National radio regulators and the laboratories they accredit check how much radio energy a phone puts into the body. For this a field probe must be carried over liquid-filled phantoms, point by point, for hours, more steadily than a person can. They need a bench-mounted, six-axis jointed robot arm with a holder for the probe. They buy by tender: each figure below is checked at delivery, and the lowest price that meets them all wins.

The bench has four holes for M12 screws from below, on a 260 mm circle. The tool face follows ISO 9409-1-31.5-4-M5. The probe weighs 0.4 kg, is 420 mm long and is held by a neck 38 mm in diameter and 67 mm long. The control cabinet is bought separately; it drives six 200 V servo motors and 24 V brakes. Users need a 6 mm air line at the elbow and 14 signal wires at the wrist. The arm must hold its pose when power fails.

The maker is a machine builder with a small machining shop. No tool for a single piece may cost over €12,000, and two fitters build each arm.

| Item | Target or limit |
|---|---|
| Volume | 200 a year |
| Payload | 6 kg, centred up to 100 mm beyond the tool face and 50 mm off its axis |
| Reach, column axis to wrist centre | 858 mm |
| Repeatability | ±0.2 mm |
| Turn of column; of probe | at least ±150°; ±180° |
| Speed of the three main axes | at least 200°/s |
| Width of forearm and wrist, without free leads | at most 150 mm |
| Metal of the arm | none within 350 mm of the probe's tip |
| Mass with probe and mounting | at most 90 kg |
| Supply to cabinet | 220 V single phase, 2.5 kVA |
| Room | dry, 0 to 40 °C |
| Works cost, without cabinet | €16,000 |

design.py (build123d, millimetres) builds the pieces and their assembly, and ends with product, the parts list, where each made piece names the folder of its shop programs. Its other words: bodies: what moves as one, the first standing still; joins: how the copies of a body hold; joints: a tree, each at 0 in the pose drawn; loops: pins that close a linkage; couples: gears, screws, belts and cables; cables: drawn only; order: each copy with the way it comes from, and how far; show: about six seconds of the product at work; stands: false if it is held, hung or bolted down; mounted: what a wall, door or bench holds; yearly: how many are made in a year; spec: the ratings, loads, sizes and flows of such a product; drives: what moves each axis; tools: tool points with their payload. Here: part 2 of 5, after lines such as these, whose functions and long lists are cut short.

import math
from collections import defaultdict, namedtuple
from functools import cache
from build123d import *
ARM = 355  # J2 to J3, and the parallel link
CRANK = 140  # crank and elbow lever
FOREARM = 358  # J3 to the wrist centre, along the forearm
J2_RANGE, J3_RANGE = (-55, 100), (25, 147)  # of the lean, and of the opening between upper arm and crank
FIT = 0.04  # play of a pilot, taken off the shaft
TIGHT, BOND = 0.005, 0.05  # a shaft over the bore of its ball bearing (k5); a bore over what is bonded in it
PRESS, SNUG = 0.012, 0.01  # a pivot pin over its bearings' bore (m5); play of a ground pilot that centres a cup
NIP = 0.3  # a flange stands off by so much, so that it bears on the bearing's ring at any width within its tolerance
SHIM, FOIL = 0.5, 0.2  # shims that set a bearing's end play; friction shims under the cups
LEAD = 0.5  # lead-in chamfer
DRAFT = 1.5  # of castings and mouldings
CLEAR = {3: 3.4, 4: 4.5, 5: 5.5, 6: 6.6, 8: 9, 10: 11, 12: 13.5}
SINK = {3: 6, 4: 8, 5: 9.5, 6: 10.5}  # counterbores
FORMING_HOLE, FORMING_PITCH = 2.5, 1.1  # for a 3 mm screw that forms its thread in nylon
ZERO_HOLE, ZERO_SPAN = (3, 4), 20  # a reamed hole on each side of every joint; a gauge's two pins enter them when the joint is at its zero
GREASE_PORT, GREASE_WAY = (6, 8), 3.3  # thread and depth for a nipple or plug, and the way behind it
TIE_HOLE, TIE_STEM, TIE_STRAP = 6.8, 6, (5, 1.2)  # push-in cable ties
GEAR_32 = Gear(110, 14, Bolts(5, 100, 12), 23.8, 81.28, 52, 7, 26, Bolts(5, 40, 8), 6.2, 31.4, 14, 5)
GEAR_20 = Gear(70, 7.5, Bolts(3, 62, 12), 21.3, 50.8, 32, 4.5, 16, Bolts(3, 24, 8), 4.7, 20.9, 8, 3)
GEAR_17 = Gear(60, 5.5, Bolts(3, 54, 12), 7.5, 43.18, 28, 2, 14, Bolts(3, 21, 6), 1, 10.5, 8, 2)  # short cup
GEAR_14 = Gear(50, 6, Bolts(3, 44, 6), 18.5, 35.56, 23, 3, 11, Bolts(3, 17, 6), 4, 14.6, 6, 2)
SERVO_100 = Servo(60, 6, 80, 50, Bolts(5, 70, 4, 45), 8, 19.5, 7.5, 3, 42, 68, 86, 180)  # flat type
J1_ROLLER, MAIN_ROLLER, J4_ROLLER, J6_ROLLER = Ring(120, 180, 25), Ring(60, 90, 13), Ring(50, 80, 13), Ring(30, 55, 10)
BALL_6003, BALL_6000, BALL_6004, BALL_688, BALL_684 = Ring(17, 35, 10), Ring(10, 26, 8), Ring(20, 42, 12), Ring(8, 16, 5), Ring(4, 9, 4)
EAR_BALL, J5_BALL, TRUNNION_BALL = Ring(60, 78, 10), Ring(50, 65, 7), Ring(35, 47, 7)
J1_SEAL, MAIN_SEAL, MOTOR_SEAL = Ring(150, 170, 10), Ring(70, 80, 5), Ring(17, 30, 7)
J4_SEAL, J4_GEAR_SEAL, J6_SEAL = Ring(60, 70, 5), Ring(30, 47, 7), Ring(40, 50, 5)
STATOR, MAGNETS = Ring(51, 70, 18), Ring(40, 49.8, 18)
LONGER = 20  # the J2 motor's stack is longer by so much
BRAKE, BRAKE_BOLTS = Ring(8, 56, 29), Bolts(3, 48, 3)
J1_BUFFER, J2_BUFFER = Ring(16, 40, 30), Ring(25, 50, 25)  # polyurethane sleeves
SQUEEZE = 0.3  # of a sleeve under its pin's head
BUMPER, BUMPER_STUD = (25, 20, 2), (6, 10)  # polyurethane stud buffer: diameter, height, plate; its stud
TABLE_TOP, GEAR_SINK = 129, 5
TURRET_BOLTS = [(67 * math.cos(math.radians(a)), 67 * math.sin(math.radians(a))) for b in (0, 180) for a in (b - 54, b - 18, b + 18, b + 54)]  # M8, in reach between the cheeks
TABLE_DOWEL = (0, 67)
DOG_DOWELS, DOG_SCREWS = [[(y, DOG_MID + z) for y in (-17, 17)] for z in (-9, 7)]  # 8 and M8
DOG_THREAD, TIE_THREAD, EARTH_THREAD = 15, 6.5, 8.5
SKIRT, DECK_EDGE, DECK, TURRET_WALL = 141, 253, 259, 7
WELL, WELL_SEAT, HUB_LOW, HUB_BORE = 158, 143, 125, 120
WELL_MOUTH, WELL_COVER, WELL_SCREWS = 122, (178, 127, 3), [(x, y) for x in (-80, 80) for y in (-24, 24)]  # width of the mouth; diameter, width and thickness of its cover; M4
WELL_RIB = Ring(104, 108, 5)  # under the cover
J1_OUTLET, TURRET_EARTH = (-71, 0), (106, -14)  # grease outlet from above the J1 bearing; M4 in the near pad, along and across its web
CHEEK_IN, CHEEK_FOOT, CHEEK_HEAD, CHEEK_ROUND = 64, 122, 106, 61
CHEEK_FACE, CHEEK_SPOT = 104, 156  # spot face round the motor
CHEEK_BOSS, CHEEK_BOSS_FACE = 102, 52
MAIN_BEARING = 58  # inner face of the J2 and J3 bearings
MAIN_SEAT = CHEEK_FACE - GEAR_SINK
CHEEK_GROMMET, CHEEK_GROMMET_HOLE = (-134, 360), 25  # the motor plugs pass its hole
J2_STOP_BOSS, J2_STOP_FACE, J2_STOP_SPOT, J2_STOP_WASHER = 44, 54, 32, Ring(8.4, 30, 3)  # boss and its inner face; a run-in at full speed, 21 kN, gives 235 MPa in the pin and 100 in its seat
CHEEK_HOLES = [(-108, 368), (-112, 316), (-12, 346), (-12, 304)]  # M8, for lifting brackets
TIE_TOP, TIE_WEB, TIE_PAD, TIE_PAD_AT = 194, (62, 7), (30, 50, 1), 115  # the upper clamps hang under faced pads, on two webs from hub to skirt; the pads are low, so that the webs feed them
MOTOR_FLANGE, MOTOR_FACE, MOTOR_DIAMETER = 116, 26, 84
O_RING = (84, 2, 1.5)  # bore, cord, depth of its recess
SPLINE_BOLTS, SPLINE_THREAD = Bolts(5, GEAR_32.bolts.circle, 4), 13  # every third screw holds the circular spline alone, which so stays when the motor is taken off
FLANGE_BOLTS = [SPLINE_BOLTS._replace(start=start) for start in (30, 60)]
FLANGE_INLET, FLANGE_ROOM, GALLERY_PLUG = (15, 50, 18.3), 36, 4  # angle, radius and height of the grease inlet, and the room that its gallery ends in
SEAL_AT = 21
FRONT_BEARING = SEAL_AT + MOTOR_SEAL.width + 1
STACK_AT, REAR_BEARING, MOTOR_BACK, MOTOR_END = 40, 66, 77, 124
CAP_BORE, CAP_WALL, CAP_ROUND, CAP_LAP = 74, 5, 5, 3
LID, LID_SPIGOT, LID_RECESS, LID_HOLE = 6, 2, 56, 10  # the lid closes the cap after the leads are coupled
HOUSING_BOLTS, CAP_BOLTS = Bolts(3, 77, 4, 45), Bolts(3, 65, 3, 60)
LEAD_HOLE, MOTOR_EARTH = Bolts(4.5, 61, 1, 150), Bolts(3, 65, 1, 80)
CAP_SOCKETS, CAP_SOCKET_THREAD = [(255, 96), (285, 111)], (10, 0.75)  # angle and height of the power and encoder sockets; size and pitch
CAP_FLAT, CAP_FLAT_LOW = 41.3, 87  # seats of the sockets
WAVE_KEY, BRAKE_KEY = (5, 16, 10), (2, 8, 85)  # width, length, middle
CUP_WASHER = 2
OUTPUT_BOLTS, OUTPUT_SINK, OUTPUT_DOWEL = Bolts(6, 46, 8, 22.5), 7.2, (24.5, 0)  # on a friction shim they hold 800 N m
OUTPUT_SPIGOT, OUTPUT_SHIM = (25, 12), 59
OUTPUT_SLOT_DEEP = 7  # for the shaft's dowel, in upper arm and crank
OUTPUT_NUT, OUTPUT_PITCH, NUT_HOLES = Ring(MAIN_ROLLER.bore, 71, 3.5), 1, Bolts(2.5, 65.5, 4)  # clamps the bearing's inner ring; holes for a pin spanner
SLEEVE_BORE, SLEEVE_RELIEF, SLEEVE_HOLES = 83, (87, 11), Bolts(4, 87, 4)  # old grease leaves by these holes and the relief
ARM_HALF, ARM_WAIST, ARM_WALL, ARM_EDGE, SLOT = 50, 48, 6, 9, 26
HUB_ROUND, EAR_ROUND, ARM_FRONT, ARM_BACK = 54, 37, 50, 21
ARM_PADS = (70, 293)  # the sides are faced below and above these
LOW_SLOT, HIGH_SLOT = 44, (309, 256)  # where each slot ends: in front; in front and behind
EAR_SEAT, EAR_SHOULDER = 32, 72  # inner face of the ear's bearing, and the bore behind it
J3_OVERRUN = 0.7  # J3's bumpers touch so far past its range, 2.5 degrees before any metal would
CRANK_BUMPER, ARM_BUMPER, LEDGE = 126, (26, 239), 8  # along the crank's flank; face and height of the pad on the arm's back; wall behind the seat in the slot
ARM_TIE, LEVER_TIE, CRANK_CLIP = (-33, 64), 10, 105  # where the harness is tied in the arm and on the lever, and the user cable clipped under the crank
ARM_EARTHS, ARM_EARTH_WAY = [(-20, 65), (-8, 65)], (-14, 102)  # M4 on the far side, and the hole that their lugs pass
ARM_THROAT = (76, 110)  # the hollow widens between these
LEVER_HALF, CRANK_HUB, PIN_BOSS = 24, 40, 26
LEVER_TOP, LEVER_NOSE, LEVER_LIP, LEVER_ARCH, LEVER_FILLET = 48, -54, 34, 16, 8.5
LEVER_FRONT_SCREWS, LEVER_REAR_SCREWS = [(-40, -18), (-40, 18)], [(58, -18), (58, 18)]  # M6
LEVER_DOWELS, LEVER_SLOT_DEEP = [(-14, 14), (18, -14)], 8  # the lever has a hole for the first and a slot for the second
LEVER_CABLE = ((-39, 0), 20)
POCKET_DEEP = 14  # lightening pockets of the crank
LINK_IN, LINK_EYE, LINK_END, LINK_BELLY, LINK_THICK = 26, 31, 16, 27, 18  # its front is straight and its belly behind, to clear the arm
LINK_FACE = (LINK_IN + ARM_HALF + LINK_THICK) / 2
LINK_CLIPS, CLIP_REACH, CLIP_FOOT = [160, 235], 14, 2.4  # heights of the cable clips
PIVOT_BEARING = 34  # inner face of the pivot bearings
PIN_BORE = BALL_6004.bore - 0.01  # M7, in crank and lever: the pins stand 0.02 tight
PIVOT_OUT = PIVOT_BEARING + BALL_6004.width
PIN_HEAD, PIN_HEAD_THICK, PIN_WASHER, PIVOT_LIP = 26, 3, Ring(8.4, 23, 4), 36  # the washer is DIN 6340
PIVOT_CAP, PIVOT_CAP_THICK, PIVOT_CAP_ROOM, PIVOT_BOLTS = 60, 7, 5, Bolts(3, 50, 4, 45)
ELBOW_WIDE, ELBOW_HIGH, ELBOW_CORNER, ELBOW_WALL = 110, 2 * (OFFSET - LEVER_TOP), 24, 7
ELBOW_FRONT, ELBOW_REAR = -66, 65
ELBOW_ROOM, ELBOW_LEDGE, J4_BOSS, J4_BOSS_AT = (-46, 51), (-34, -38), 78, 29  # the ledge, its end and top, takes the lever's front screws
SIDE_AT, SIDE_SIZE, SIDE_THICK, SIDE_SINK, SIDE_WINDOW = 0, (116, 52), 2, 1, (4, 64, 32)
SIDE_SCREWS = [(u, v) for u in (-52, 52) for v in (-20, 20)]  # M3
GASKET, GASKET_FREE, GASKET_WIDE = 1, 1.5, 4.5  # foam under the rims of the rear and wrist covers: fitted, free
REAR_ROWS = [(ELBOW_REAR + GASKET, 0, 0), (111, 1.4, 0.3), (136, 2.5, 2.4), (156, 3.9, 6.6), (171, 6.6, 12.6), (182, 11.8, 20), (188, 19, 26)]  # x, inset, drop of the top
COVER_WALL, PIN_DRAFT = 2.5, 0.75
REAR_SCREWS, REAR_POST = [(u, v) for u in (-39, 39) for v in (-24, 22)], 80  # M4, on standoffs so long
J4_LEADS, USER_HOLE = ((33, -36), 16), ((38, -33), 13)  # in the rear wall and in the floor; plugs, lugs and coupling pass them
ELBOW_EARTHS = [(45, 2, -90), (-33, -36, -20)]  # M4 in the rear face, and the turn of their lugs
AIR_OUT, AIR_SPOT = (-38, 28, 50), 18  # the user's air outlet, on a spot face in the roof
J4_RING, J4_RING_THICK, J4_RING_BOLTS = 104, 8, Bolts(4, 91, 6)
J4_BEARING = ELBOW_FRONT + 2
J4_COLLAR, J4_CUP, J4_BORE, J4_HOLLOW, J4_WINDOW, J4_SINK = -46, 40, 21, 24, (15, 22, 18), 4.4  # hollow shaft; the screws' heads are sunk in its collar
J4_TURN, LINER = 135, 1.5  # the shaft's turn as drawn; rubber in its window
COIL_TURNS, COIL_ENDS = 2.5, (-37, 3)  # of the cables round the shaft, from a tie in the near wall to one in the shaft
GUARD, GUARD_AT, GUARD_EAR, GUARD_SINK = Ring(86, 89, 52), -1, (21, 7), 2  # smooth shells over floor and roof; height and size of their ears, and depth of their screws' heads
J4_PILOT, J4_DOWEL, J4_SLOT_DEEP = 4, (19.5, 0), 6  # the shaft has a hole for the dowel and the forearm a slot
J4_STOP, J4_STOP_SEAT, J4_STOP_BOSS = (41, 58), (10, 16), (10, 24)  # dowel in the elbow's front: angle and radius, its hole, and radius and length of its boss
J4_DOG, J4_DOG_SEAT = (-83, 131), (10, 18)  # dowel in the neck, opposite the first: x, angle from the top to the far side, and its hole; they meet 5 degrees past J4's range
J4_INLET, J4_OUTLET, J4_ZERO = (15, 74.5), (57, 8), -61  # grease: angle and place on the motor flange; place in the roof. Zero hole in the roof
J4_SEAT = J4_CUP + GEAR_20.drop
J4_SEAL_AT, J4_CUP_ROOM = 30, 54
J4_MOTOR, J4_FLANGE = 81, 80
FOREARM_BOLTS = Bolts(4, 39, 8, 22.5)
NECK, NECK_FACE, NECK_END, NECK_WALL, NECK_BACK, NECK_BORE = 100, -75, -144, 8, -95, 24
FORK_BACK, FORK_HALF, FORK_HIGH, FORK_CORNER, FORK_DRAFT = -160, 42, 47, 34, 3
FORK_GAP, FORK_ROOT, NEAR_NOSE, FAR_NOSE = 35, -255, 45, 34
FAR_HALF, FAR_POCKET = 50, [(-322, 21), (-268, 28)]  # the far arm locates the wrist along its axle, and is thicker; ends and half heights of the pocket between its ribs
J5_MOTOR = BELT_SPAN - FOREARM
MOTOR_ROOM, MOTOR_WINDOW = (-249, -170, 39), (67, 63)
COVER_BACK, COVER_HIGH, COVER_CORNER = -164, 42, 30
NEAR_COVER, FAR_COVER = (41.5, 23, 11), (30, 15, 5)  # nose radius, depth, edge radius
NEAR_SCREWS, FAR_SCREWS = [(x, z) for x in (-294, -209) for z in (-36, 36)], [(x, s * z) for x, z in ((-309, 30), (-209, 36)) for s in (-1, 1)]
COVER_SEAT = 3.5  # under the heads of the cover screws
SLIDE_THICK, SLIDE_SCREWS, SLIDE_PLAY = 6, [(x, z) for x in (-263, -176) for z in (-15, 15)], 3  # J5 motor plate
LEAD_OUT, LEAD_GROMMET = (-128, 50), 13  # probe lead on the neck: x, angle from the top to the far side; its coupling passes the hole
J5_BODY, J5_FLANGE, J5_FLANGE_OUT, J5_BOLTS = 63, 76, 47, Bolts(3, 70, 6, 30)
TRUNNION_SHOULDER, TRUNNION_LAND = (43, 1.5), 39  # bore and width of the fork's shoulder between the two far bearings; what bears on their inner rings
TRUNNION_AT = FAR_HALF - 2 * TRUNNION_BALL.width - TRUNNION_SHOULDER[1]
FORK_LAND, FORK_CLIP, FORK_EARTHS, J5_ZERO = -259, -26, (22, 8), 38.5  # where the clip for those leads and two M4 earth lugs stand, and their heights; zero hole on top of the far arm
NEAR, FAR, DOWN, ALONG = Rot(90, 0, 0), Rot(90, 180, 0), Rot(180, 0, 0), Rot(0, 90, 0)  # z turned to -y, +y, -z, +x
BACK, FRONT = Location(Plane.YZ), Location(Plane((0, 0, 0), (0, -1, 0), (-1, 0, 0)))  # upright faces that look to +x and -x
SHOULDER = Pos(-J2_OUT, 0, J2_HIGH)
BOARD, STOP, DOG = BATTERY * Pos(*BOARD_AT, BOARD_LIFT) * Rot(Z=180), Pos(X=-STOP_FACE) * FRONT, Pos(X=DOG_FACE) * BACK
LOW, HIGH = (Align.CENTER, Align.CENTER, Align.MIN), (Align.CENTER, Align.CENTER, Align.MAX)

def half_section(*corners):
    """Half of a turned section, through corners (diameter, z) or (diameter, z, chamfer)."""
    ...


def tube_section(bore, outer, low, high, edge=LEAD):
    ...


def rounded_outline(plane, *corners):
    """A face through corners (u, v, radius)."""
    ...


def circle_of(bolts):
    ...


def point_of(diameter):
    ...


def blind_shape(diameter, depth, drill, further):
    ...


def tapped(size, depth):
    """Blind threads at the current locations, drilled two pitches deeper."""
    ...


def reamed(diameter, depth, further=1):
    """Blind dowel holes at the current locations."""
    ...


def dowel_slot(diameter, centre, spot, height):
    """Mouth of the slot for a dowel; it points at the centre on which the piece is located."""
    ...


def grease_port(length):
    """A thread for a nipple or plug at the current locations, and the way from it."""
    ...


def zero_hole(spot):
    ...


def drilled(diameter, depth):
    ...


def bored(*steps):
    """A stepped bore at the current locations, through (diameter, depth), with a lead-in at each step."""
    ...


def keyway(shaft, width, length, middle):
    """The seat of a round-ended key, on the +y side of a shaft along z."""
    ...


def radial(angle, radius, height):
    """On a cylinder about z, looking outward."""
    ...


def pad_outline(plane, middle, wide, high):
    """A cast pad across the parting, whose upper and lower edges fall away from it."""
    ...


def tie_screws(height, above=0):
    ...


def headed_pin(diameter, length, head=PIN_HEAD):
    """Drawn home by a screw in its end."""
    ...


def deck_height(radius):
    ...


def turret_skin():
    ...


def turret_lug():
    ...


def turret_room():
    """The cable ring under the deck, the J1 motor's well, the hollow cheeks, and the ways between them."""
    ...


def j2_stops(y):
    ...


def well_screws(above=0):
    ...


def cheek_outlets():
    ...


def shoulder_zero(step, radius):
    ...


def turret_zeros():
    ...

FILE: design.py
def make_turret():
    with BuildPart() as turret:
        add(turret_skin())
        add(turret_room(), mode=Mode.SUBTRACT)
        with Locations(Pos(Z=HUB_LOW) * DOWN):
            bored((J1_SEAL.bore, TABLE_TOP - HUB_LOW))
        with Locations(*[(x, y, WELL_SEAT) for x, y in TURRET_BOLTS]):
            drilled(CLEAR[8], WELL_SEAT - TABLE_TOP)
        with Locations(Pos(*TABLE_DOWEL, TABLE_TOP) * DOWN):
            reamed(6, 9)
        for side in (NEAR, FAR):
            with Locations(SHOULDER * side * Pos(Z=CHEEK_FACE)):
                Cylinder(CHEEK_SPOT / 2, 20, align=LOW, mode=Mode.SUBTRACT)
                bored((GEAR_32.outer, GEAR_SINK), (MAIN_ROLLER.outer, CHEEK_FACE - MAIN_BEARING), (MAIN_SEAL.outer, CHEEK_FACE - CHEEK_BOSS_FACE + 1))
                with Locations((0, 0, -GEAR_SINK)), circle_of(GEAR_32.bolts):
                    tapped(5, SPLINE_THREAD)
            for spots, diameter, depth in ((CHEEK_HOLES, 8, 26), (CHEEK_HOLES, 6.8, CHEEK_FOOT - CHEEK_IN), ([CHEEK_GROMMET], CHEEK_GROMMET_HOLE, 26)):
                with Locations(*[Pos(x, 0, z) * side * Pos(Z=CHEEK_FOOT) for x, z in spots]):
                    drilled(diameter, depth)
        with Locations(*j2_stops(CHEEK_FACE)):
            Cylinder(J2_STOP_SPOT / 2, CHEEK_FOOT - CHEEK_FACE, align=LOW, mode=Mode.SUBTRACT)
            drilled(J2_BUFFER.bore, CHEEK_FACE - J2_STOP_FACE + 1)
        with Locations(DOG):
            with Locations(*DOG_SCREWS):
                tapped(8, DOG_THREAD)
            with Locations(*DOG_DOWELS):
                reamed(8, 10, 0.5)
        with Locations(*tie_screws(TIE_TOP), turret_lug()):
            drilled(4, TIE_PAD[2] + TIE_WEB[1])
        with Locations(*well_screws(0.2)):
            tapped(4, 8.5)
        with Locations((*J1_OUTLET, WELL_SEAT)):
            drilled(GREASE_PORT[0], WELL_SEAT - TABLE_TOP)
        with Locations(*cheek_outlets()):
            grease_port(CHEEK_ROUND - MAIN_ROLLER.outer / 2 + 1)
        for spot in turret_zeros():
            zero_hole(spot)
    return turret.part


def make_j2_stop_pin():
    return headed_pin(J2_BUFFER.bore - FIT, CHEEK_FACE - J2_STOP_FACE + J2_BUFFER.width - SQUEEZE, J2_STOP_WASHER.outer)


def make_well_cover():
    diameter, wide, thick = WELL_COVER
    with BuildPart() as cover:
        revolve(half_section((0, DECK), (diameter, deck_height(diameter / 2)), (diameter, deck_height(diameter / 2) + thick, 1), (0, DECK + thick)), Axis.Z)
        revolve(tube_section(*WELL_RIB[:2], deck_height(WELL_RIB.outer / 2) - WELL_RIB.width, DECK - 1), Axis.Z)
        with Locations((0, 0, DECK)):
            Box(2 * diameter, wide, 10 * thick, mode=Mode.INTERSECT)
        with Locations(*well_screws(thick + LEAD)):
            Cylinder(SINK[4] / 2, thick / 2, align=HIGH)
            Hole(CLEAR[4] / 2)
    return cover.part


# ================================================================ main motors and output joints
def flange_ports():
    """Of the grease nipple, and the plugged mouth of its gallery."""
    angle, radius, height = FLANGE_INLET
    return Rot(Z=angle) * Pos(radius, 0, MOTOR_FACE), radial(angle, MOTOR_FLANGE / 2, height)


def make_motor_flange():
    gear, rim, (inlet, gallery) = GEAR_32, GEAR_SINK + 0.5, flange_ports()
    floor, boss = gear.width + O_RING[2], FRONT_BEARING + BALL_6003.width
    with BuildPart() as flange:
        revolve(half_section((gear.outer, rim, LEAD), (MOTOR_FLANGE, rim, LEAD), (MOTOR_FLANGE, MOTOR_FACE, 2), (STATOR.outer, MOTOR_FACE), (STATOR.outer, MOTOR_FACE + 3, LEAD),
                             (44, MOTOR_FACE + 3), (44, boss, LEAD), (BALL_6003.outer, boss, LEAD), (BALL_6003.outer, FRONT_BEARING), (MOTOR_SEAL.outer, FRONT_BEARING), (MOTOR_SEAL.outer, SEAL_AT, LEAD),
                             (FLANGE_ROOM, SEAL_AT), (FLANGE_ROOM, floor), (O_RING[0] + 2 * O_RING[1], floor), (O_RING[0] + 2 * O_RING[1], gear.width), (gear.outer, gear.width)), Axis.Z)
        with Locations((0, 0, MOTOR_FACE)):
            for bolts in FLANGE_BOLTS:
                with circle_of(bolts):
                    CounterBoreHole(CLEAR[5] / 2, SINK[5] / 2, 5, MOTOR_FACE - gear.width)
            with circle_of(SPLINE_BOLTS):
                drilled(SINK[5], MOTOR_FACE - gear.width)
        with Locations(inlet):
            tapped(*GREASE_PORT)
        with Locations(gallery):
            drilled(GALLERY_PLUG, GALLERY_PLUG + 1.2)
            drilled(GREASE_WAY, (MOTOR_FLANGE - FLANGE_ROOM) / 2 + 1)
        with Locations(Pos(Z=floor) * DOWN), circle_of(HOUSING_BOLTS):
            CounterBoreHole(CLEAR[3] / 2, SINK[3] / 2, 4.5, MOTOR_FACE - floor)
    return flange.part


def motor_housing(longer):
    stack, wall, back = STACK_AT + STATOR.width + longer, REAR_BEARING + longer, MOTOR_BACK + longer
    bore, shoulder = STATOR.outer + BOND, wall + BALL_6000.width + SHIM
    with BuildPart() as housing:
        revolve(half_section((bore, MOTOR_FACE, LEAD), (MOTOR_DIAMETER, MOTOR_FACE, LEAD), (MOTOR_DIAMETER, back - CAP_LAP, LEAD), (CAP_BORE - FIT, back - CAP_LAP), (CAP_BORE - FIT, back, LEAD),
                             (22, back), (22, shoulder), (BALL_6000.outer, shoulder), (BALL_6000.outer, wall, LEAD), (STATOR.outer - 2.5, wall), (STATOR.outer - 2.5, stack), (bore, stack)), Axis.Z)
        with Locations(Pos(Z=MOTOR_FACE) * DOWN), circle_of(HOUSING_BOLTS):
            tapped(3, 10)
        with Locations((0, 0, back)):
            for bolts in (BRAKE_BOLTS, CAP_BOLTS, MOTOR_EARTH):
                with circle_of(bolts):
                    tapped(3, 7.5)
            with circle_of(LEAD_HOLE):
                drilled(LEAD_HOLE.size, back - wall)
    return housing.part


def make_motor_housing():
    return motor_housing(0)


def make_j2_motor_housing():
    return motor_housing(LONGER)


def motor_shaft(longer):
    hub, front = GEAR_32.width + GEAR_32.stand, FRONT_BEARING + BALL_6003.width
    stack, rear = STACK_AT + STATOR.width + longer, REAR_BEARING + longer
    end, wave, tail = MOTOR_BACK + longer + BRAKE.width + 8, GEAR_32.shaft - FIT / 2, BRAKE.bore - FIT / 2
    with BuildPart() as shaft:
        revolve(half_section((0, 0.3), (wave, 0.3, LEAD), (wave, hub), (BALL_6003.bore + TIGHT, hub, LEAD), (BALL_6003.bore + TIGHT, front), (21, front), (21, STACK_AT), (MAGNETS.bore - FIT, STACK_AT, LEAD), (MAGNETS.bore - FIT, stack),
                             (44, stack), (44, stack + 2), (13, stack + 2), (13, rear), (BALL_6000.bore + TIGHT, rear), (BALL_6000.bore + TIGHT, rear + BALL_6000.width + 1, LEAD), (tail, rear + BALL_6000.width + 1), (tail, end, LEAD), (0, end)), Axis.Z)
        with Locations(Pos(Z=0.3) * DOWN):
            tapped(5, 12)
        keyway(GEAR_32.shaft, *WAVE_KEY)
        keyway(BRAKE.bore, *BRAKE_KEY[:2], BRAKE_KEY[2] + longer)
    return shaft.part


def make_motor_shaft():
    return motor_shaft(0)


def make_j2_motor_shaft():
    return motor_shaft(LONGER)


def make_motor_cap():
    with BuildPart() as cap:
        revolve(tube_section(CAP_BORE, MOTOR_DIAMETER, MOTOR_BACK - CAP_LAP, MOTOR_END - LID), Axis.Z)
        with Locations(*[radial(angle, CAP_FLAT, CAP_FLAT_LOW) for angle, _ in CAP_SOCKETS]):
            Box(20, MOTOR_END, 2, align=(Align.CENTER, Align.MIN, Align.MIN), mode=Mode.SUBTRACT)
        with Locations(*[radial(angle, CAP_FLAT, height) for angle, height in CAP_SOCKETS]):
            drilled(CAP_SOCKET_THREAD[0], 8)
    return cap.part


def make_motor_lid():
    seat, roof = MOTOR_END - LID, MOTOR_END - CAP_WALL
    with BuildPart() as lid:
        revolve(half_section((LID_RECESS, seat - LID_SPIGOT), (CAP_BORE - FIT, seat - LID_SPIGOT, LEAD), (CAP_BORE - FIT, seat), (MOTOR_DIAMETER, seat), (MOTOR_DIAMETER, MOTOR_END), (LID_HOLE, MOTOR_END),
                             (LID_HOLE, roof), (LID_RECESS, roof)), Axis.Z)
        fillet(lid.faces().sort_by(Axis.Z)[-1].outer_wire().edges(), CAP_ROUND)
        with Locations((0, 0, MOTOR_END)), circle_of(CAP_BOLTS):
            CounterBoreHole(CLEAR[3] / 2, SINK[3] / 2, 3, LID + LID_SPIGOT)
    return lid.part


def cup_ring(gear, thick):
    """A flat ring as wide as the cup's boss, with its holes."""
    with BuildPart() as ring:
        with BuildSketch():
            Circle(gear.boss / 2)
            Circle(gear.bore / 2 + 0.15, mode=Mode.SUBTRACT)
            with circle_of(gear.cup_bolts):
                Circle(CLEAR[gear.cup_bolts.size] / 2, mode=Mode.SUBTRACT)
        extrude(amount=thick)
    return ring.part


def make_cup_washer():
    return cup_ring(GEAR_32, CUP_WASHER)


def make_j4_cup_washer():
    return cup_ring(GEAR_20, CUP_WASHER)


def make_j5_cup_washer():
    return cup_ring(GEAR_17, CUP_WASHER)


def make_j6_cup_washer():
    return cup_ring(GEAR_14, CUP_WASHER)


def output_shaft(face, land):
    """Joins the cup, face to face, to the link that lies so far from the middle plane. The seal's land begins at land, and is the bearing's shoulder."""
    cup, low, shoulder, thread = -GEAR_32.drop - FOIL, face + FOIL - MAIN_SEAT, MAIN_BEARING - MAIN_SEAT, MAIN_BEARING + MAIN_ROLLER.width - MAIN_SEAT - 2 * OUTPUT_PITCH
    spigot, tip, land = OUTPUT_SPIGOT[0] - FIT / 2, low - OUTPUT_SPIGOT[1], land + FOIL - MAIN_SEAT
    journal = [(EAR_BALL.bore - SNUG, low, LEAD), (EAR_BALL.bore - SNUG, land)] if land > low else []
    with BuildPart() as shaft:
        revolve(half_section((0, tip), (spigot, tip, 1), (spigot, low), *journal, (MAIN_SEAL.bore, land, 1), (MAIN_SEAL.bore, shoulder, LEAD), (MAIN_ROLLER.bore + TIGHT, shoulder), (MAIN_ROLLER.bore + TIGHT, thread),
                             (OUTPUT_NUT.bore, thread), (OUTPUT_NUT.bore, cup, 0.7), (GEAR_32.bore - SNUG, cup), (GEAR_32.bore - SNUG, cup + 4, LEAD), (0, cup + 4)), Axis.Z)
        with Locations((0, 0, cup)):
            with circle_of(GEAR_32.cup_bolts):
                tapped(5, 13)
            with circle_of(OUTPUT_BOLTS):
                CounterBoreHole(CLEAR[6] / 2, SINK[6] / 2, OUTPUT_SINK - FOIL, cup - low)
        with Locations(Pos(*OUTPUT_DOWEL, low) * DOWN):
            reamed(5, 6)
    return shaft.part


def make_j2_output_shaft():
    return output_shaft(ARM_HALF, ARM_HALF)


def make_j3_output_shaft():
    return output_shaft(LEVER_HALF, EAR_SEAT + EAR_BALL.width)


def plain_ring(bore, outer, width):
    with BuildPart() as ring:
        revolve(tube_section(bore, outer, 0, width), Axis.Z)
    return ring.part


def make_output_nut():
    with BuildPart() as nut:
        revolve(tube_section(*OUTPUT_NUT[:2], 0, OUTPUT_NUT.width, 0.3), Axis.Z)
        with circle_of(NUT_HOLES):
            Hole(NUT_HOLES.size / 2)
    return nut.part


def sleeve_holes():
    return [radial(360 * k / SLEEVE_HOLES.count, SLEEVE_HOLES.circle / 2, SLEEVE_RELIEF[1] / 2) for k in range(SLEEVE_HOLES.count)]


def make_bearing_sleeve():
    outer, (relief, step), long = MAIN_ROLLER.outer - 2 * FIT, SLEEVE_RELIEF, MAIN_SEAT - MAIN_BEARING - MAIN_ROLLER.width - SHIM
    with BuildPart() as sleeve:
        revolve(half_section((SLEEVE_BORE, 0), (relief, 0), (relief, step), (outer, step, LEAD), (outer, long, LEAD), (SLEEVE_BORE, long, LEAD)), Axis.Z)
        with Locations(*sleeve_holes()):
            drilled(SLEEVE_HOLES.size, 4)
    return sleeve.part


# ================================================================ upper arm, crank, link and pivots
def arm_outline():
    """Side view. The section stands ahead of the line J2 to J3, so that the link clears it at full reach."""
    hub, ear = Vector(HUB_ROUND, 0).rotate(Axis.Z, 35), Vector(EAR_ROUND, 0).rotate(Axis.Z, -25) + (0, ARM)
    brow = Vector(EAR_ROUND, 0).rotate(Axis.Z, 170) + (0, ARM)
    with BuildSketch(Plane.XZ) as side:
        with BuildLine():
            ThreePointArc((-HUB_ROUND, 0), (0, -HUB_ROUND), hub)
            FilletPolyline(hub, (ARM_BACK, hub.Y + (hub.X - ARM_BACK) / math.tan(math.radians(35))), (ARM_BACK, ear.Y - (ear.X - ARM_BACK) / math.tan(math.radians(25))), ear, radius=50)
            ThreePointArc(ear, (0, ARM + EAR_ROUND), brow)
            FilletPolyline(brow, (-ARM_FRONT, brow.Y - (ARM_FRONT + brow.X) / math.tan(math.radians(10))), (-HUB_ROUND, 50), (-HUB_ROUND, 0), radius=400)
        make_face()
    return side.sketch


def bumper_pad(x):
    return pad_outline(Plane.YZ.offset(x), ARM_BUMPER[1], BUMPER[0] + 2, BUMPER[0] + 2)


@cache
def arm_skin():
    with BuildPart() as arm:
        extrude(arm_outline(), amount=ARM_HALF, dir=(0, -1, 0), taper=DRAFT)
        fillet(arm.faces().sort_by(Axis.Y)[0].edges(), ARM_EDGE)
        with BuildSketch(Plane.YZ):
            Polygon((-ARM_HALF - 1, ARM_PADS[0]), (-ARM_WAIST, ARM_PADS[0] + 3), (-ARM_WAIST, ARM_PADS[1] - 3), (-ARM_HALF - 1, ARM_PADS[1]), align=None)
        extrude(amount=2 * HUB_ROUND, both=True, mode=Mode.SUBTRACT)
        mirror(about=Plane.XZ)
        extrude(bumper_pad(ARM_BUMPER[0]), amount=ARM_BUMPER[0] - ARM_BACK + 2, dir=(-1, 0, 0))
    return arm.part


def crank_flank(side, along):
    """On the crank's upper (1) or lower (-1) flank, looking outward."""
    slope = math.degrees(math.asin((CRANK_HUB - PIN_BOSS) / CRANK))
    return Rot(X=90 - 90 * side) * Rot(Y=slope) * Pos(along, 0, CRANK_HUB)


def ledge_corner(along, behind=0):
    """On the seat that the crank's bumper meets, in the arm's side view."""
    spot = (Rot(Y=J3_RANGE[0] - J3_OVERRUN - 90) * crank_flank(1, CRANK_BUMPER + along) * Pos(Z=BUMPER[1] + behind)).position
    return spot.X, spot.Z, 0


def arm_slots():
    out, (front, back), mouth = HUB_ROUND + 16, HIGH_SLOT, ledge_corner(BUMPER[0])
    return [rounded_outline(Plane.XZ, (-out, -out, 0), (out, -out, 0), (out, mouth[1], 0), mouth, ledge_corner(-BUMPER[0] / 2), (-ARM_FRONT / 2, LOW_SLOT, 0), (-out, LOW_SLOT, 0)),
            rounded_outline(Plane.XZ, (-out, ARM + out, 0), (out, ARM + out, 0), (out, back, 0), (ARM_BACK - 10, back, 0), (-ARM_FRONT / 2, front, 0), (-out, front, 0))]


@cache
def arm_room():
    """The slots of both forks, and the hollow between them that the wrist harness runs through."""
    with BuildPart() as room:
        sections = []
        for z, front, half in ((LOW_SLOT - 8, HUB_ROUND, SLOT - 1), (ARM_THROAT[0], HUB_ROUND, SLOT - 1), (ARM_THROAT[1], HUB_ROUND - 1, ARM_WAIST - ARM_WALL), (HIGH_SLOT[1] - 4, ARM_FRONT + 1, ARM_WAIST - ARM_WALL),
                               (HIGH_SLOT[0] - 30, ARM_FRONT - 1, SLOT - 1), (HIGH_SLOT[0] + 6, ARM_FRONT - 7, SLOT - 1)):
            sections.append(rounded_outline(Plane.XY.offset(z), *[(x, y, 6) for x, y in ((ARM_WALL + 1 - front, -half), (ARM_BACK - ARM_WALL - 1, -half), (ARM_BACK - ARM_WALL - 1, half), (ARM_WALL + 1 - front, half))]))
        loft(sections, ruled=True)
        ledge = [ledge_corner(*corner) for corner in ((-BUMPER[0] / 2, 0), (BUMPER[0], 0), (BUMPER[0], LEDGE), (-BUMPER[0] / 2, LEDGE))]
        extrude(rounded_outline(Plane.XZ, *ledge), amount=ARM_HALF, both=True, mode=Mode.SUBTRACT)
        for slot in arm_slots():
            extrude(slot, amount=SLOT, both=True)
    return room.part


def output_seat(wall=0):
    """Pilot and threads for an output shaft at the current location: through a wall, or blind."""
    bored((OUTPUT_SPIGOT[0], wall or OUTPUT_SPIGOT[1] + 1))
    with circle_of(OUTPUT_BOLTS):
        drilled(6, wall) if wall else tapped(6, 18)


def output_slot(side, face):
    return side * dowel_slot(5, (0, 0), OUTPUT_DOWEL, face)


def on_far_side(spot):
    return Pos(spot[0], ARM_HALF, spot[1]) * FAR


def arm_zero():
    return shoulder_zero(1, HUB_ROUND - LEAD)


def make_upper_arm():
    ear = ARM_HALF - SLOT
    with BuildPart() as arm:
        add(arm_skin())
        add(arm_room(), mode=Mode.SUBTRACT)
        with Locations(NEAR * Pos(Z=ARM_HALF)):
            output_seat(ear)
        extrude(output_slot(NEAR, ARM_HALF), amount=-OUTPUT_SLOT_DEEP, mode=Mode.SUBTRACT)
        with Locations(FAR * Pos(Z=ARM_HALF)):
            bored((EAR_BALL.outer, ARM_HALF - EAR_SEAT), (EAR_SHOULDER, ear + 1))
        for spot, diameter in ((ARM_TIE, TIE_HOLE), (ARM_EARTH_WAY, LEAD_GROMMET)):
            with Locations(on_far_side(spot)):
                drilled(diameter, ear + 2)
        with Locations(*map(on_far_side, ARM_EARTHS)):
            tapped(4, EARTH_THREAD)
        with Locations(Pos(ARM_BUMPER[0], 0, ARM_BUMPER[1]) * BACK):
            drilled(BUMPER_STUD[0], ARM_BUMPER[0] - ARM_BACK + ARM_WALL + 2)
        zero_hole(arm_zero())
        with Locations(*[Pos(Z=ARM) * side * Pos(Z=ARM_HALF) for side in (NEAR, FAR)]):
            bored((BALL_6004.outer, ear + 1))
            with circle_of(PIVOT_BOLTS):
                tapped(3, 7)
    return arm.part


def tapered_slot(plane, start, length, first, last):
    """Two circles and their tangents, along u."""
    turn = math.degrees(math.acos((first - last) / length))
    a, b = Vector(first, 0).rotate(Axis.Z, turn) + (start, 0), Vector(last, 0).rotate(Axis.Z, turn) + (start + length, 0)
    with BuildSketch(plane) as slot:
        with BuildLine():
            Line(a, b)
            ThreePointArc(b, (start + length + last, 0), (b.X, -b.Y))
            Line((b.X, -b.Y), (a.X, -a.Y))
            ThreePointArc((a.X, -a.Y), (start - first, 0), a)
        make_face()
    return slot.sketch


def crank_outline():
    return tapered_slot(Plane.XZ, 0, CRANK, CRANK_HUB, PIN_BOSS)


def crank_pocket(plane):
    return tapered_slot(plane, CRANK_HUB + 22, CRANK - CRANK_HUB - 60, 22, 18)


def make_crank():
    with BuildPart() as crank:
        extrude(crank_outline(), amount=LEVER_HALF, both=True)
        for side in (1, -1):
            extrude(crank_pocket(Plane.XZ.offset(side * LEVER_HALF)), amount=POCKET_DEEP, dir=(0, side, 0), mode=Mode.SUBTRACT)
        with Locations(FAR * Pos(Z=LEVER_HALF)):
            output_seat()
        extrude(output_slot(FAR, LEVER_HALF), amount=-OUTPUT_SLOT_DEEP, mode=Mode.SUBTRACT)
        with Locations(crank_flank(1, CRANK_BUMPER)):
            tapped(BUMPER_STUD[0], BUMPER_STUD[1] + 1.5)
        with Locations(crank_flank(-1, CRANK_CLIP)):
            tapped(4, 9)
        zero_hole(shoulder_zero(2, CRANK_HUB))
        with Locations(Pos(X=CRANK) * NEAR * Pos(Z=LEVER_HALF)):
            bored((PIN_BORE, 2 * LEVER_HALF))
    return crank.part


def lever_outline():
    r = PIN_BOSS
    return rounded_outline(Plane.XZ, (LEVER_NOSE, LEVER_TOP, 0), (LEVER_NOSE, LEVER_LIP, 4), (-r, LEVER_LIP, LEVER_FILLET), (-r, -r, r - 0.01), (r, -r, r - 0.01), (r, LEVER_ARCH, LEVER_FILLET),
                           (CRANK - r - 12, LEVER_ARCH, 14), (CRANK - r + 4, -r, r - 4), (CRANK + r, -r, r), (CRANK + r, LEVER_TOP - 12, 30), (ELBOW_REAR + 10, LEVER_TOP, 0))


def lever_tie():
    return Pos(-PIN_BOSS, 0, LEVER_TIE) * FRONT

def lever_slot():
    return dowel_slot(5, *LEVER_DOWELS, LEVER_TOP)


def make_elbow_lever():
    with BuildPart() as lever:
        extrude(lever_outline(), amount=LEVER_HALF, both=True)
        with Locations(*[Pos(X=x) * NEAR * Pos(Z=LEVER_HALF) for x in (0, CRANK)]):
            bored((PIN_BORE, 2 * LEVER_HALF))
        with Locations((0, 0, LEVER_TOP)):
            with Locations(*LEVER_FRONT_SCREWS):
                drilled(CLEAR[6], LEVER_TOP - LEVER_LIP)
            with Locations(*LEVER_REAR_SCREWS):
                drilled(CLEAR[6], LEVER_TOP - LEVER_ARCH)
            with Locations(LEVER_CABLE[0]):
                drilled(LEVER_CABLE[1], LEVER_TOP - LEVER_ARCH)
            with Locations(LEVER_DOWELS[0]):
                reamed(5, 7)
        extrude(lever_slot(), amount=-LEVER_SLOT_DEEP, mode=Mode.SUBTRACT)
        with Locations(lever_tie()):
            add(blind_shape(TIE_HOLE, TIE_STEM, TIE_HOLE, 1), mode=Mode.SUBTRACT)
    return lever.part


@cache
def link_skin():
    middle, half = (LINK_IN + ARM_HALF) / 2, (ARM_HALF - LINK_IN) / 2
    with BuildPart() as link:
        with BuildSketch(Plane.XZ.offset(middle)):
            with BuildLine():
                ThreePointArc((LINK_END, 0), (LINK_BELLY, ARM / 2), (LINK_END, ARM))
                Polyline((LINK_END, ARM), (-LINK_END, ARM), (-LINK_END, 0), (LINK_END, 0))
            make_face()
        extrude(amount=LINK_THICK / 2, taper=2 * DRAFT)
        fillet(link.faces().sort_by(Axis.Y)[0].edges(), 6)
        with Locations(*[Pos(Z=z) * NEAR * Pos(Z=middle) for z in (0, ARM)]):
            Cone(LINK_EYE + 0.5, LINK_EYE, half, align=LOW)
        mirror(about=Plane.XZ.offset(middle))
        roots = [e for e in link.edges() if e.geom_type != GeomType.LINE and 0.1 < abs(e.center().Y + middle) < LINK_THICK / 2 + 0.1 and ARM / 2 - LINK_EYE - 2 < abs(e.center().Z - ARM / 2) < ARM / 2 - LINK_END]
        fillet(roots, 2.5)
    return link.part


def make_link():
    with BuildPart() as link:
        add(link_skin())
        with Locations(*[Pos(Z=z) * NEAR * Pos(Z=ARM_HALF) for z in (0, ARM)]):
            bored((BALL_6004.outer, ARM_HALF - PIVOT_BEARING), (PIVOT_LIP, ARM_HALF - LINK_IN + 1))
            with circle_of(PIVOT_BOLTS):
                tapped(3, 7)
        with Locations(*[Pos(Z=z) * NEAR * Pos(Z=LINK_FACE) for z in LINK_CLIPS]):
            tapped(4, 9)
    return link.part


def make_elbow_pin():
    return headed_pin(BALL_6004.bore + PRESS, 2 * PIVOT_OUT - NIP)


def make_link_pin():
    return headed_pin(BALL_6004.bore + PRESS, PIVOT_OUT + LEVER_HALF - NIP)


def make_pivot_spacer():
    return plain_ring(BALL_6004.bore, PIN_HEAD, PIVOT_BEARING - LEVER_HALF)


def make_pivot_cap():
    spigot = PIVOT_OUT + SHIM - ARM_HALF
    with BuildPart() as cap:
        revolve(half_section((PIVOT_LIP, spigot), (BALL_6004.outer - FIT, spigot, LEAD), (BALL_6004.outer - FIT, 0), (PIVOT_CAP, 0), (PIVOT_CAP, PIVOT_CAP_THICK, 1), (0, PIVOT_CAP_THICK), (0, PIVOT_CAP_ROOM), (PIVOT_LIP, PIVOT_CAP_ROOM)), Axis.Z)
        with Locations((0, 0, PIVOT_CAP_THICK)), circle_of(PIVOT_BOLTS):
            CounterBoreHole(CLEAR[3] / 2, SINK[3] / 2, 3, PIVOT_CAP_THICK)
    return cap.part


# ================================================================ elbow and J4
def elbow_section(x, inset=0, drop=0):
    """Rounded square across the forearm's axis; roof and floor fall away from the parting."""
    w, top, low = ELBOW_WIDE / 2 - inset, ELBOW_HIGH / 2 - inset - drop, inset - ELBOW_HIGH / 2
    fall, r = w * math.tan(math.radians(DRAFT)), max(ELBOW_CORNER - inset / 2, 8)
    return rounded_outline(Plane.YZ.offset(x), (0, low, 0), (w, low + fall, r), (w, top - fall, r), (0, top, 0), (-w, top - fall, r), (-w, low + fall, r))


@cache
def elbow_skin():
    with BuildPart() as housing:
        extrude(elbow_section(ELBOW_FRONT), amount=ELBOW_REAR - ELBOW_FRONT, dir=(1, 0, 0))
        with Locations((ELBOW_FRONT, 0, -ELBOW_HIGH / 2)):  # pad of the lever
            Box(ELBOW_REAR - ELBOW_FRONT, 2 * LEVER_HALF + 2, 4, align=(Align.MIN, Align.CENTER, Align.MIN))
        with Locations(j4_stop()):  # boss round the stop's dowel, which fades into the corner
            Cone(J4_STOP_BOSS[0] / 2, J4_STOP_BOSS[0], J4_STOP_BOSS[1], align=HIGH)
    return housing.part


@cache
def elbow_room():
    with BuildPart() as room:
        extrude(elbow_section(ELBOW_ROOM[0], ELBOW_WALL), amount=ELBOW_ROOM[1] - ELBOW_ROOM[0], dir=(1, 0, 0))
        fillet(room.faces().sort_by(Axis.X)[0].edges() + room.faces().sort_by(Axis.X)[-1].edges(), 3)
        (end, top), floor = ELBOW_LEDGE, -ELBOW_HIGH / 2
        extrude(rounded_outline(Plane.XZ, (ELBOW_FRONT, floor, 0), (ELBOW_FRONT, top, 0), (end, top, 2), (end + 2, floor, 0)), amount=ELBOW_WIDE / 2, both=True, mode=Mode.SUBTRACT)
        with Locations(ALONG * Pos(Z=J4_BOSS_AT)):
            Cone(J4_BOSS / 2 - 8, J4_BOSS / 2 + 1, ELBOW_ROOM[1] - J4_BOSS_AT, align=LOW, mode=Mode.SUBTRACT)
        with BuildSketch(Plane.XZ):
            with Locations((SIDE_WINDOW[0], 0)):
                RectangleRounded(*SIDE_WINDOW[1:], 8)
        extrude(amount=ELBOW_WIDE / 2 + 15, both=True)
    return room.part


def j4_stop():
    """Mouth of the hole for the stop's dowel, in the upper near corner of the elbow's front."""
    return Pos(X=ELBOW_FRONT) * FRONT * Rot(Z=J4_STOP[0]) * Pos(X=J4_STOP[1])


def side_seat(plane):
    with BuildSketch(plane) as seat:
        RectangleRounded(SIDE_SIZE[0] + 3, SIDE_SIZE[1] + 3, 7.5)
    return seat.sketch


def wall_tie(out=-ELBOW_WALL):
    return BACK * radial(180, ELBOW_WIDE / 2 + out, COIL_ENDS[0])


def guard_screws(out=0):
    return [Pos(GUARD_AT, 0, z * GUARD_EAR[0]) * side * Pos(Z=ELBOW_WIDE / 2 - SIDE_SINK - GUARD_SINK + out) for side in (NEAR, FAR) for z in (-1, 1)]


def elbow_lugs():
    return [Pos(X=ELBOW_REAR) * BACK * Pos(u, v) * Rot(Z=turn) for u, v, turn in ELBOW_EARTHS]


def make_elbow_housing():
    ledge = ELBOW_HIGH / 2 + ELBOW_LEDGE[1]
    with BuildPart() as housing:
        add(elbow_skin())
        add(elbow_room(), mode=Mode.SUBTRACT)
        with Locations(Pos(X=ELBOW_FRONT) * FRONT):
            bored((J4_ROLLER.outer, J4_BEARING + J4_ROLLER.width - ELBOW_FRONT), (J4_SEAL.outer, ELBOW_ROOM[0] - ELBOW_FRONT + 0.5))
            with circle_of(J4_RING_BOLTS):
                tapped(4, 10)
        with Locations(Pos(X=ELBOW_REAR) * BACK):
            bored((GEAR_20.outer, ELBOW_REAR - J4_SEAT), (J4_CUP_ROOM, ELBOW_REAR - J4_SEAL_AT - J4_GEAR_SEAL.width), (J4_GEAR_SEAL.outer, ELBOW_REAR - J4_BOSS_AT + 1))
            with Locations((0, 0, J4_SEAT - ELBOW_REAR)), circle_of(GEAR_20.bolts):
                tapped(3, 7)
            with Locations(*REAR_SCREWS):
                tapped(4, 9.5)
            with Locations(J4_LEADS[0]):
                drilled(J4_LEADS[1], ELBOW_REAR - ELBOW_ROOM[1] + 2)
        with Locations(Pos(Z=-ELBOW_HIGH / 2) * DOWN):
            with Locations(*[(x, -y) for x, y in LEVER_FRONT_SCREWS]):
                drilled(6, ledge + 4)
            with Locations(*[(x, -y) for x, y in LEVER_REAR_SCREWS]):
                tapped(6, 15)
            with Locations(*[(x, -y) for x, y in LEVER_DOWELS]):
                drilled(5, ELBOW_WALL + 2)
            for (x, y), diameter in (LEVER_CABLE, USER_HOLE):
                with Locations((x, -y)):
                    drilled(diameter, ledge + 6)
        for side in (NEAR, FAR):
            face = Plane(Pos(X=SIDE_AT) * side * Pos(Z=ELBOW_WIDE / 2))
            extrude(side_seat(face), amount=-SIDE_SINK, mode=Mode.SUBTRACT)
            with Locations(face.offset(-SIDE_SINK)), Locations(*SIDE_SCREWS):
                tapped(3, 7)
        with Locations(*guard_screws(GUARD_SINK)):
            CounterBoreHole(CLEAR[3] / 2, SINK[3] / 2, GUARD_SINK, ELBOW_WALL)
        with Locations(wall_tie(0)):
            drilled(TIE_HOLE, ELBOW_WALL + 1)
        with Locations(*elbow_lugs()):
            tapped(4, EARTH_THREAD)
        with Locations(AIR_OUT):
            Cylinder(AIR_SPOT / 2, ELBOW_WALL, align=LOW, mode=Mode.SUBTRACT)
            drilled(12, 2 * ELBOW_WALL)
        with Locations((*J4_OUTLET, ELBOW_HIGH / 2)):
            grease_port((ELBOW_HIGH - J4_CUP_ROOM) / 2 + 3)
        zero_hole(Pos(J4_ZERO, 0, ELBOW_HIGH / 2))
        with Locations(j4_stop()):
            reamed(*J4_STOP_SEAT, 0.5)
    return housing.part


def make_coil_guard():
    """The shell over the floor, along z; the one under the roof is the same, turned over."""
    (drop, ear), wall = GUARD_EAR, ELBOW_WIDE / 2 - ELBOW_WALL
    with BuildPart() as guard:
        with BuildSketch():
            with Locations((0, -drop)):
                Rectangle(2 * wall, ear)
            Circle(GUARD.bore / 2 + LEAD, mode=Mode.SUBTRACT)
        extrude(amount=ear, both=True)
        revolve(tube_section(GUARD.bore, GUARD.outer, -GUARD.width / 2, GUARD.width / 2), Axis.Z)
        split(bisect_by=Plane.XZ.offset(drop - ear / 2))
        with Locations(*[Pos(Y=-drop) * radial(angle, wall, 0) for angle in (0, 180)]):
            drilled(FORMING_HOLE, ear)
    return guard.part


def make_side_panel():
    with BuildPart() as panel:
        with BuildSketch():
            RectangleRounded(*SIDE_SIZE, 6)
            with Locations(*SIDE_SCREWS):
                Circle(CLEAR[3] / 2, mode=Mode.SUBTRACT)
        extrude(amount=SIDE_THICK)
    return panel.part


def screw_wells(skin, spots, size, depth, wall=1.8):
    """Sunk seats for a cover's screws: a drafted tube from each spot up to the skin."""
    well, wider = SINK[size] + 0.5, 2 * depth * math.tan(math.radians(PIN_DRAFT))
    with BuildPart() as tubes:
        with Locations(*spots):
            Cone(well / 2 + wall, (well + wider) / 2 + wall, depth, align=LOW)
        add(skin, mode=Mode.INTERSECT)
    add(tubes.part)
    with BuildPart() as pin:
        revolve(half_section((0, -0.5), (CLEAR[size], -0.5), (CLEAR[size], COVER_SEAT), (well, COVER_SEAT), (well + wider, depth + COVER_SEAT), (0, depth + COVER_SEAT)), Axis.Z)
    with Locations(*spots):
        add(pin.part, mode=Mode.SUBTRACT)


def rear_cover_seats():
    return [Pos(X=ELBOW_REAR + REAR_POST) * BACK * Pos(u, v) for u, v in REAR_SCREWS]


def make_rear_cover():
    def body(wall):
        rows = [(x, 0.5 + inset + wall, drop) for x, inset, drop in REAR_ROWS]
        rows = [(x - wall * min(drop / REAR_ROWS[-1][2], 1) ** 2, inset - wall * 0.6 * (drop / REAR_ROWS[-1][2]) ** 3, drop) for x, inset, drop in rows]  # toward the end, the wall is measured along x
        return [loft([elbow_section(*row) for row in part], mode=Mode.PRIVATE) for part in (rows[:2], rows[1:])]

    with BuildPart() as cover:
        add(body(0))
        add(body(COVER_WALL), mode=Mode.SUBTRACT)
        screw_wells(body(1)[1], rear_cover_seats(), 4, REAR_ROWS[-1][0] - ELBOW_REAR - REAR_POST)
    return cover.part


def rim_gasket(rim):
    with BuildPart() as gasket:
        with BuildSketch():
            add(rim)
            add(offset(rim, -GASKET_WIDE, mode=Mode.PRIVATE), mode=Mode.SUBTRACT)
        extrude(amount=GASKET_FREE)
    return gasket.part


def make_rear_gasket():
    return rim_gasket(Plane.YZ.to_local_coords(elbow_section(0, 0.5)))


def make_j4_ring():
    spigot = ELBOW_FRONT - J4_BEARING
    with BuildPart() as ring:
        revolve(half_section((J4_SEAL.outer, spigot, LEAD), (J4_ROLLER.outer - FIT, spigot, LEAD), (J4_ROLLER.outer - FIT, NIP), (J4_RING, NIP), (J4_RING, J4_RING_THICK, 1), (J4_SEAL.outer, J4_RING_THICK, LEAD)), Axis.Z)
        with Locations((0, 0, J4_RING_THICK)), circle_of(J4_RING_BOLTS):
            CounterBoreHole(CLEAR[4] / 2, SINK[4] / 2, 4.5, J4_RING_THICK)
    return ring.part


def make_j4_seal_ring():
    return plain_ring(J4_ROLLER.bore, J4_SEAL.bore, J4_BEARING - NECK_FACE)


def j4_window(wider=0):
    """The cables' way into the shaft."""
    middle, long, wide = J4_WINDOW
    with BuildSketch(Plane.XZ) as window:
        with Locations((0, middle)):
            SlotOverall(long + 2 * wider, wide + 2 * wider, rotation=90)
    return window.sketch


def j4_tie():
    return radial(180 - 360 * COIL_TURNS - J4_TURN, J4_GEAR_SEAL.bore / 2, COIL_ENDS[1])


def make_j4_shaft():
    low, shoulder, cup = NECK_FACE - J4_PILOT + NIP, J4_BEARING + J4_ROLLER.width, J4_CUP - FOIL
    with BuildPart() as shaft:
        revolve(half_section((J4_BORE, low, 1), (J4_ROLLER.bore - FIT / 2, low, 1), (J4_ROLLER.bore - FIT / 2, shoulder), (59, shoulder), (59, J4_COLLAR, LEAD), (J4_GEAR_SEAL.bore, J4_COLLAR), (J4_GEAR_SEAL.bore, cup, LEAD),
                             (GEAR_20.bore - SNUG, cup), (GEAR_20.bore - SNUG, J4_CUP + 3, LEAD), (0, J4_CUP + 3), (0, J4_HOLLOW + point_of(J4_BORE)), (J4_BORE, J4_HOLLOW)), Axis.Z)
        with Locations((0, 0, cup)), circle_of(GEAR_20.cup_bolts):
            tapped(3, 9)
        with Locations((0, 0, J4_COLLAR)), circle_of(FOREARM_BOLTS):
            CounterBoreHole(CLEAR[4] / 2, SINK[4] / 2, J4_SINK, J4_COLLAR - low)
        with Locations(Pos(*J4_DOWEL, low) * DOWN):
            reamed(4, 5)
        extrude(j4_window(), amount=-J4_GEAR_SEAL.bore, mode=Mode.SUBTRACT)
        with Locations(j4_tie()):
            drilled(TIE_HOLE, TIE_STEM + 1)
    return shaft.part


def j4_inlet():
    return radial(J4_INLET[0], J4_FLANGE / 2, J4_INLET[1] - J4_SEAT)


def make_j4_motor_flange():
    gear, rim, face = GEAR_20, ELBOW_REAR + 0.5 - J4_SEAT, J4_MOTOR - J4_SEAT
    with BuildPart() as flange:
        revolve(half_section((gear.outer, rim, LEAD), (J4_FLANGE, rim, LEAD), (J4_FLANGE, face, LEAD), (SERVO_100.pilot, face, LEAD), (SERVO_100.pilot, gear.width + 1), (J4_CUP_ROOM, gear.width + 1), (J4_CUP_ROOM, gear.width), (gear.outer, gear.width)), Axis.Z)
        with Locations((0, 0, face)):
            with circle_of(gear.bolts):
                CounterBoreHole(CLEAR[3] / 2, SINK[3] / 2, 5.7, face - gear.width)
            with circle_of(SERVO_100.bolts):
                tapped(5, 8)
        with Locations(j4_inlet()):
            grease_port((J4_FLANGE - SERVO_100.pilot) / 2 + 1)
    return flange.part


# ================================================================ forearm and J5
def fork_outline(plane, nose, high, back, corner):
    """Side view of a fork arm or its cover: round at the wrist, parallel over the J5 motor."""
    reach = FOREARM + FORK_ROOT
    turn = math.degrees(math.atan2(high, reach) + math.acos(nose / math.hypot(high, reach)))
    tip = Vector(nose, 0).rotate(Axis.Z, turn) + (-FOREARM, 0)
    with BuildSketch(plane) as side:
        with BuildLine():
            ThreePointArc(tip, (-FOREARM - nose, 0), (tip.X, -tip.Y))
            FilletPolyline(tip, (FORK_ROOT, high), (back, high), (back, -high), (FORK_ROOT, -high), (tip.X, -tip.Y), radius=corner)
        make_face()
    return side.sketch


@cache
def forearm_skin():
    with BuildPart() as forearm:
        for nose, half, way in ((NEAR_NOSE, FORK_HALF, -1), (FAR_NOSE, FAR_HALF, 1)):
            extrude(fork_outline(Plane.XZ, nose, FORK_HIGH, FORK_BACK, FORK_CORNER), amount=half, dir=(0, way, 0), taper=FORK_DRAFT)
        pocket = rounded_outline(Plane.XZ.offset(-FAR_HALF), *[(x, s * z, 8) for s in (-1, 1) for x, z in FAR_POCKET[::s]])
        extrude(pocket, amount=FAR_HALF - FORK_HALF, dir=(0, -1, 0), taper=FORK_DRAFT, mode=Mode.SUBTRACT)
        fillet(forearm.edges().filter_by_position(Axis.Y, FORK_HALF - 0.1, FORK_HALF + 0.1), 3)
        with Locations(ALONG):
            add(revolve(rounded_outline(Plane.XZ, (0, NECK_FACE, 0), (NECK / 2, NECK_FACE, 0), (NECK / 2, NECK_END, 16), (FORK_HALF - 2, FORK_BACK, 0), (FORK_HALF - 2, FORK_BACK - 22, 0), (0, FORK_BACK - 22, 0)), Axis.Z, mode=Mode.PRIVATE))
    return forearm.part


@cache
def fork_gap():
    with BuildPart() as gap:
        extrude(rounded_outline(Plane.XY, (FORK_ROOT, -FORK_GAP, 3), (FORK_ROOT, FORK_GAP, 3), (-FOREARM - 70, FORK_GAP, 0), (-FOREARM - 70, -FORK_GAP, 0)), amount=FORK_HIGH + 15, both=True)
    return gap.part


@cache
def forearm_room():
    """The hollow neck, and the J5 motor's room with a window to each side."""
    front, back, high = MOTOR_ROOM
    bore = NECK / 2 - NECK_WALL
    with BuildPart() as room:
        extrude(rounded_outline(Plane.XZ, (front, -high, 5), (back, -high, 26), (back, high, 26), (front, high, 5)), amount=FORK_GAP - 1, both=True)
        fillet(room.faces().sort_by(Axis.Y)[0].edges() + room.faces().sort_by(Axis.Y)[-1].edges(), 2)
        with Locations(ALONG):
            add(revolve(rounded_outline(Plane.XZ, (0, NECK_BACK, 0), (bore, NECK_BACK, 5), (bore, NECK_END + 3, 10), (bore - 12, FORK_BACK + 2, 0), (bore - 12, back - 14, 0), (0, back - 14, 0)), Axis.Z, mode=Mode.PRIVATE))
        for way, further in ((-1, 0), (1, 10)):
            with BuildSketch(Plane.XZ):
                with Locations((J5_MOTOR + 0.2, 0)):
                    RectangleRounded(MOTOR_WINDOW[0] - 0.6, MOTOR_WINDOW[1], 5)
                if further:  # the far one lets the cables out
                    with Locations((J5_MOTOR + MOTOR_WINDOW[0] / 2, 0)):
                        RectangleRounded(2 * further, 26, 5)
            extrude(amount=FAR_HALF + 15, dir=(0, way, 0))
    return room.part


def on_neck(x, angle):
    return Pos(X=x) * Rot(X=-angle) * Pos(Z=NECK / 2)


def forearm_zeros():
    """Of J4, and of J5 with the wrist straight."""
    return on_neck(J4_ZERO - ZERO_SPAN, 0), Pos(-FOREARM, J5_ZERO, FAR_NOSE - 1.5)


def on_fork(z):
    return Pos(FORK_LAND, FAR_HALF, z) * FAR


def forearm_slot():
    return Pos(X=NECK_FACE) * BACK * Rot(Z=J4_TURN) * dowel_slot(4, (0, 0), J4_DOWEL, -J4_PILOT)


def make_forearm():
    with BuildPart() as forearm:
        add(forearm_skin())
        add([fork_gap(), forearm_room()], mode=Mode.SUBTRACT)
        with Locations(Pos(X=NECK_FACE) * BACK):
            bored((J4_ROLLER.bore, J4_PILOT), (NECK_BORE, NECK_FACE - NECK_BACK + 1))
            with circle_of(FOREARM_BOLTS):
                drilled(4, NECK_FACE - NECK_BACK + 1)
        extrude(forearm_slot(), amount=-J4_SLOT_DEEP, mode=Mode.SUBTRACT)
        with Locations(Pos(X=-FOREARM) * NEAR * Pos(Z=FORK_HALF)):
            bored((J5_BODY, 9))
            with circle_of(J5_BOLTS):
                drilled(3, 9)
        with Locations(Pos(-FOREARM, FAR_HALF) * FAR):
            bored((TRUNNION_BALL.outer, TRUNNION_BALL.width))
            drilled(TRUNNION_SHOULDER[0], FAR_HALF - FORK_GAP)
        with Locations(Pos(-FOREARM, FORK_GAP) * NEAR):
            bored((TRUNNION_BALL.outer, TRUNNION_AT + TRUNNION_BALL.width - FORK_GAP))
        with Locations(*[Pos(x, -FORK_HALF, z) * NEAR for x, z in NEAR_SCREWS]):
            drilled(3, 9)
        with Locations(*far_cover_seats()):
            tapped(3, 8)
        with Locations(*[Pos(x, 0, z) * NEAR * Pos(Z=FORK_HALF) for x, z in SLIDE_SCREWS]):
            drilled(4, 14)
        with Locations(on_neck(*LEAD_OUT)):
            drilled(LEAD_GROMMET, NECK_WALL + 2)
        with Locations(*[on_fork(z) for z in (FORK_CLIP, *FORK_EARTHS)]):
            tapped(4, EARTH_THREAD)
        with Locations(on_neck(*J4_DOG)):
            reamed(*J4_DOG_SEAT, 0.5)
        for spot in forearm_zeros():
            zero_hole(spot)
    return forearm.part


def fork_cover(way, half, nose, deep, edge, screws):
    def body(wall):
        with BuildPart() as shell:
            extrude(fork_outline(Plane.XZ.offset(-way * half), nose - wall, COVER_HIGH - wall, COVER_BACK - wall, COVER_CORNER - wall), amount=deep - wall, dir=(0, way, 0), taper=DRAFT)
            fillet(shell.faces().sort_by(Axis.Y)[0 if way < 0 else -1].edges(), edge - wall)
        return shell.part

    with BuildPart() as cover:
        add(body(0))
        add(body(COVER_WALL), mode=Mode.SUBTRACT)
        screw_wells(body(1), screws, 3, deep)
    return cover.part


def near_cover_seats():
    return [Pos(x, -FORK_HALF, z) * NEAR for x, z in NEAR_SCREWS] + [Pos(-FOREARM - J5_BOLTS.circle / 2, -J5_FLANGE_OUT) * NEAR]


def far_cover_seats():
    return [Pos(x, FAR_HALF, z) * FAR for x, z in FAR_SCREWS]


def make_near_cover():
    return fork_cover(-1, FORK_HALF, *NEAR_COVER, near_cover_seats())


def make_far_cover():
    return fork_cover(1, FAR_HALF, *FAR_COVER, far_cover_seats())


def make_j5_motor_plate():
    (front, _), (back, reach) = SLIDE_SCREWS[0], SLIDE_SCREWS[-1]
    half = SERVO_100.square / 2 + 0.5
    with BuildPart() as plate:
        extrude(rounded_outline(Plane.XY, *[(x, s * z, 5) for s, order in ((-1, 1), (1, -1)) for x, z in [(front - 8, reach + 6), (J5_MOTOR - half - 2, half), (J5_MOTOR + half - 1, half), (back + 8, reach + 5)][::order]]), amount=SLIDE_THICK, dir=(0, 0, 1))
        with BuildSketch():
            with Locations((J5_MOTOR, 0)):
                Circle(SERVO_100.pilot / 2 + 0.15)
                with circle_of(SERVO_100.bolts):
                    Circle(5 / 2)
            with Locations(*SLIDE_SCREWS):
                SlotCenterToCenter(SLIDE_PLAY, CLEAR[4])
        extrude(amount=SLIDE_THICK, mode=Mode.SUBTRACT)
    return plate.part
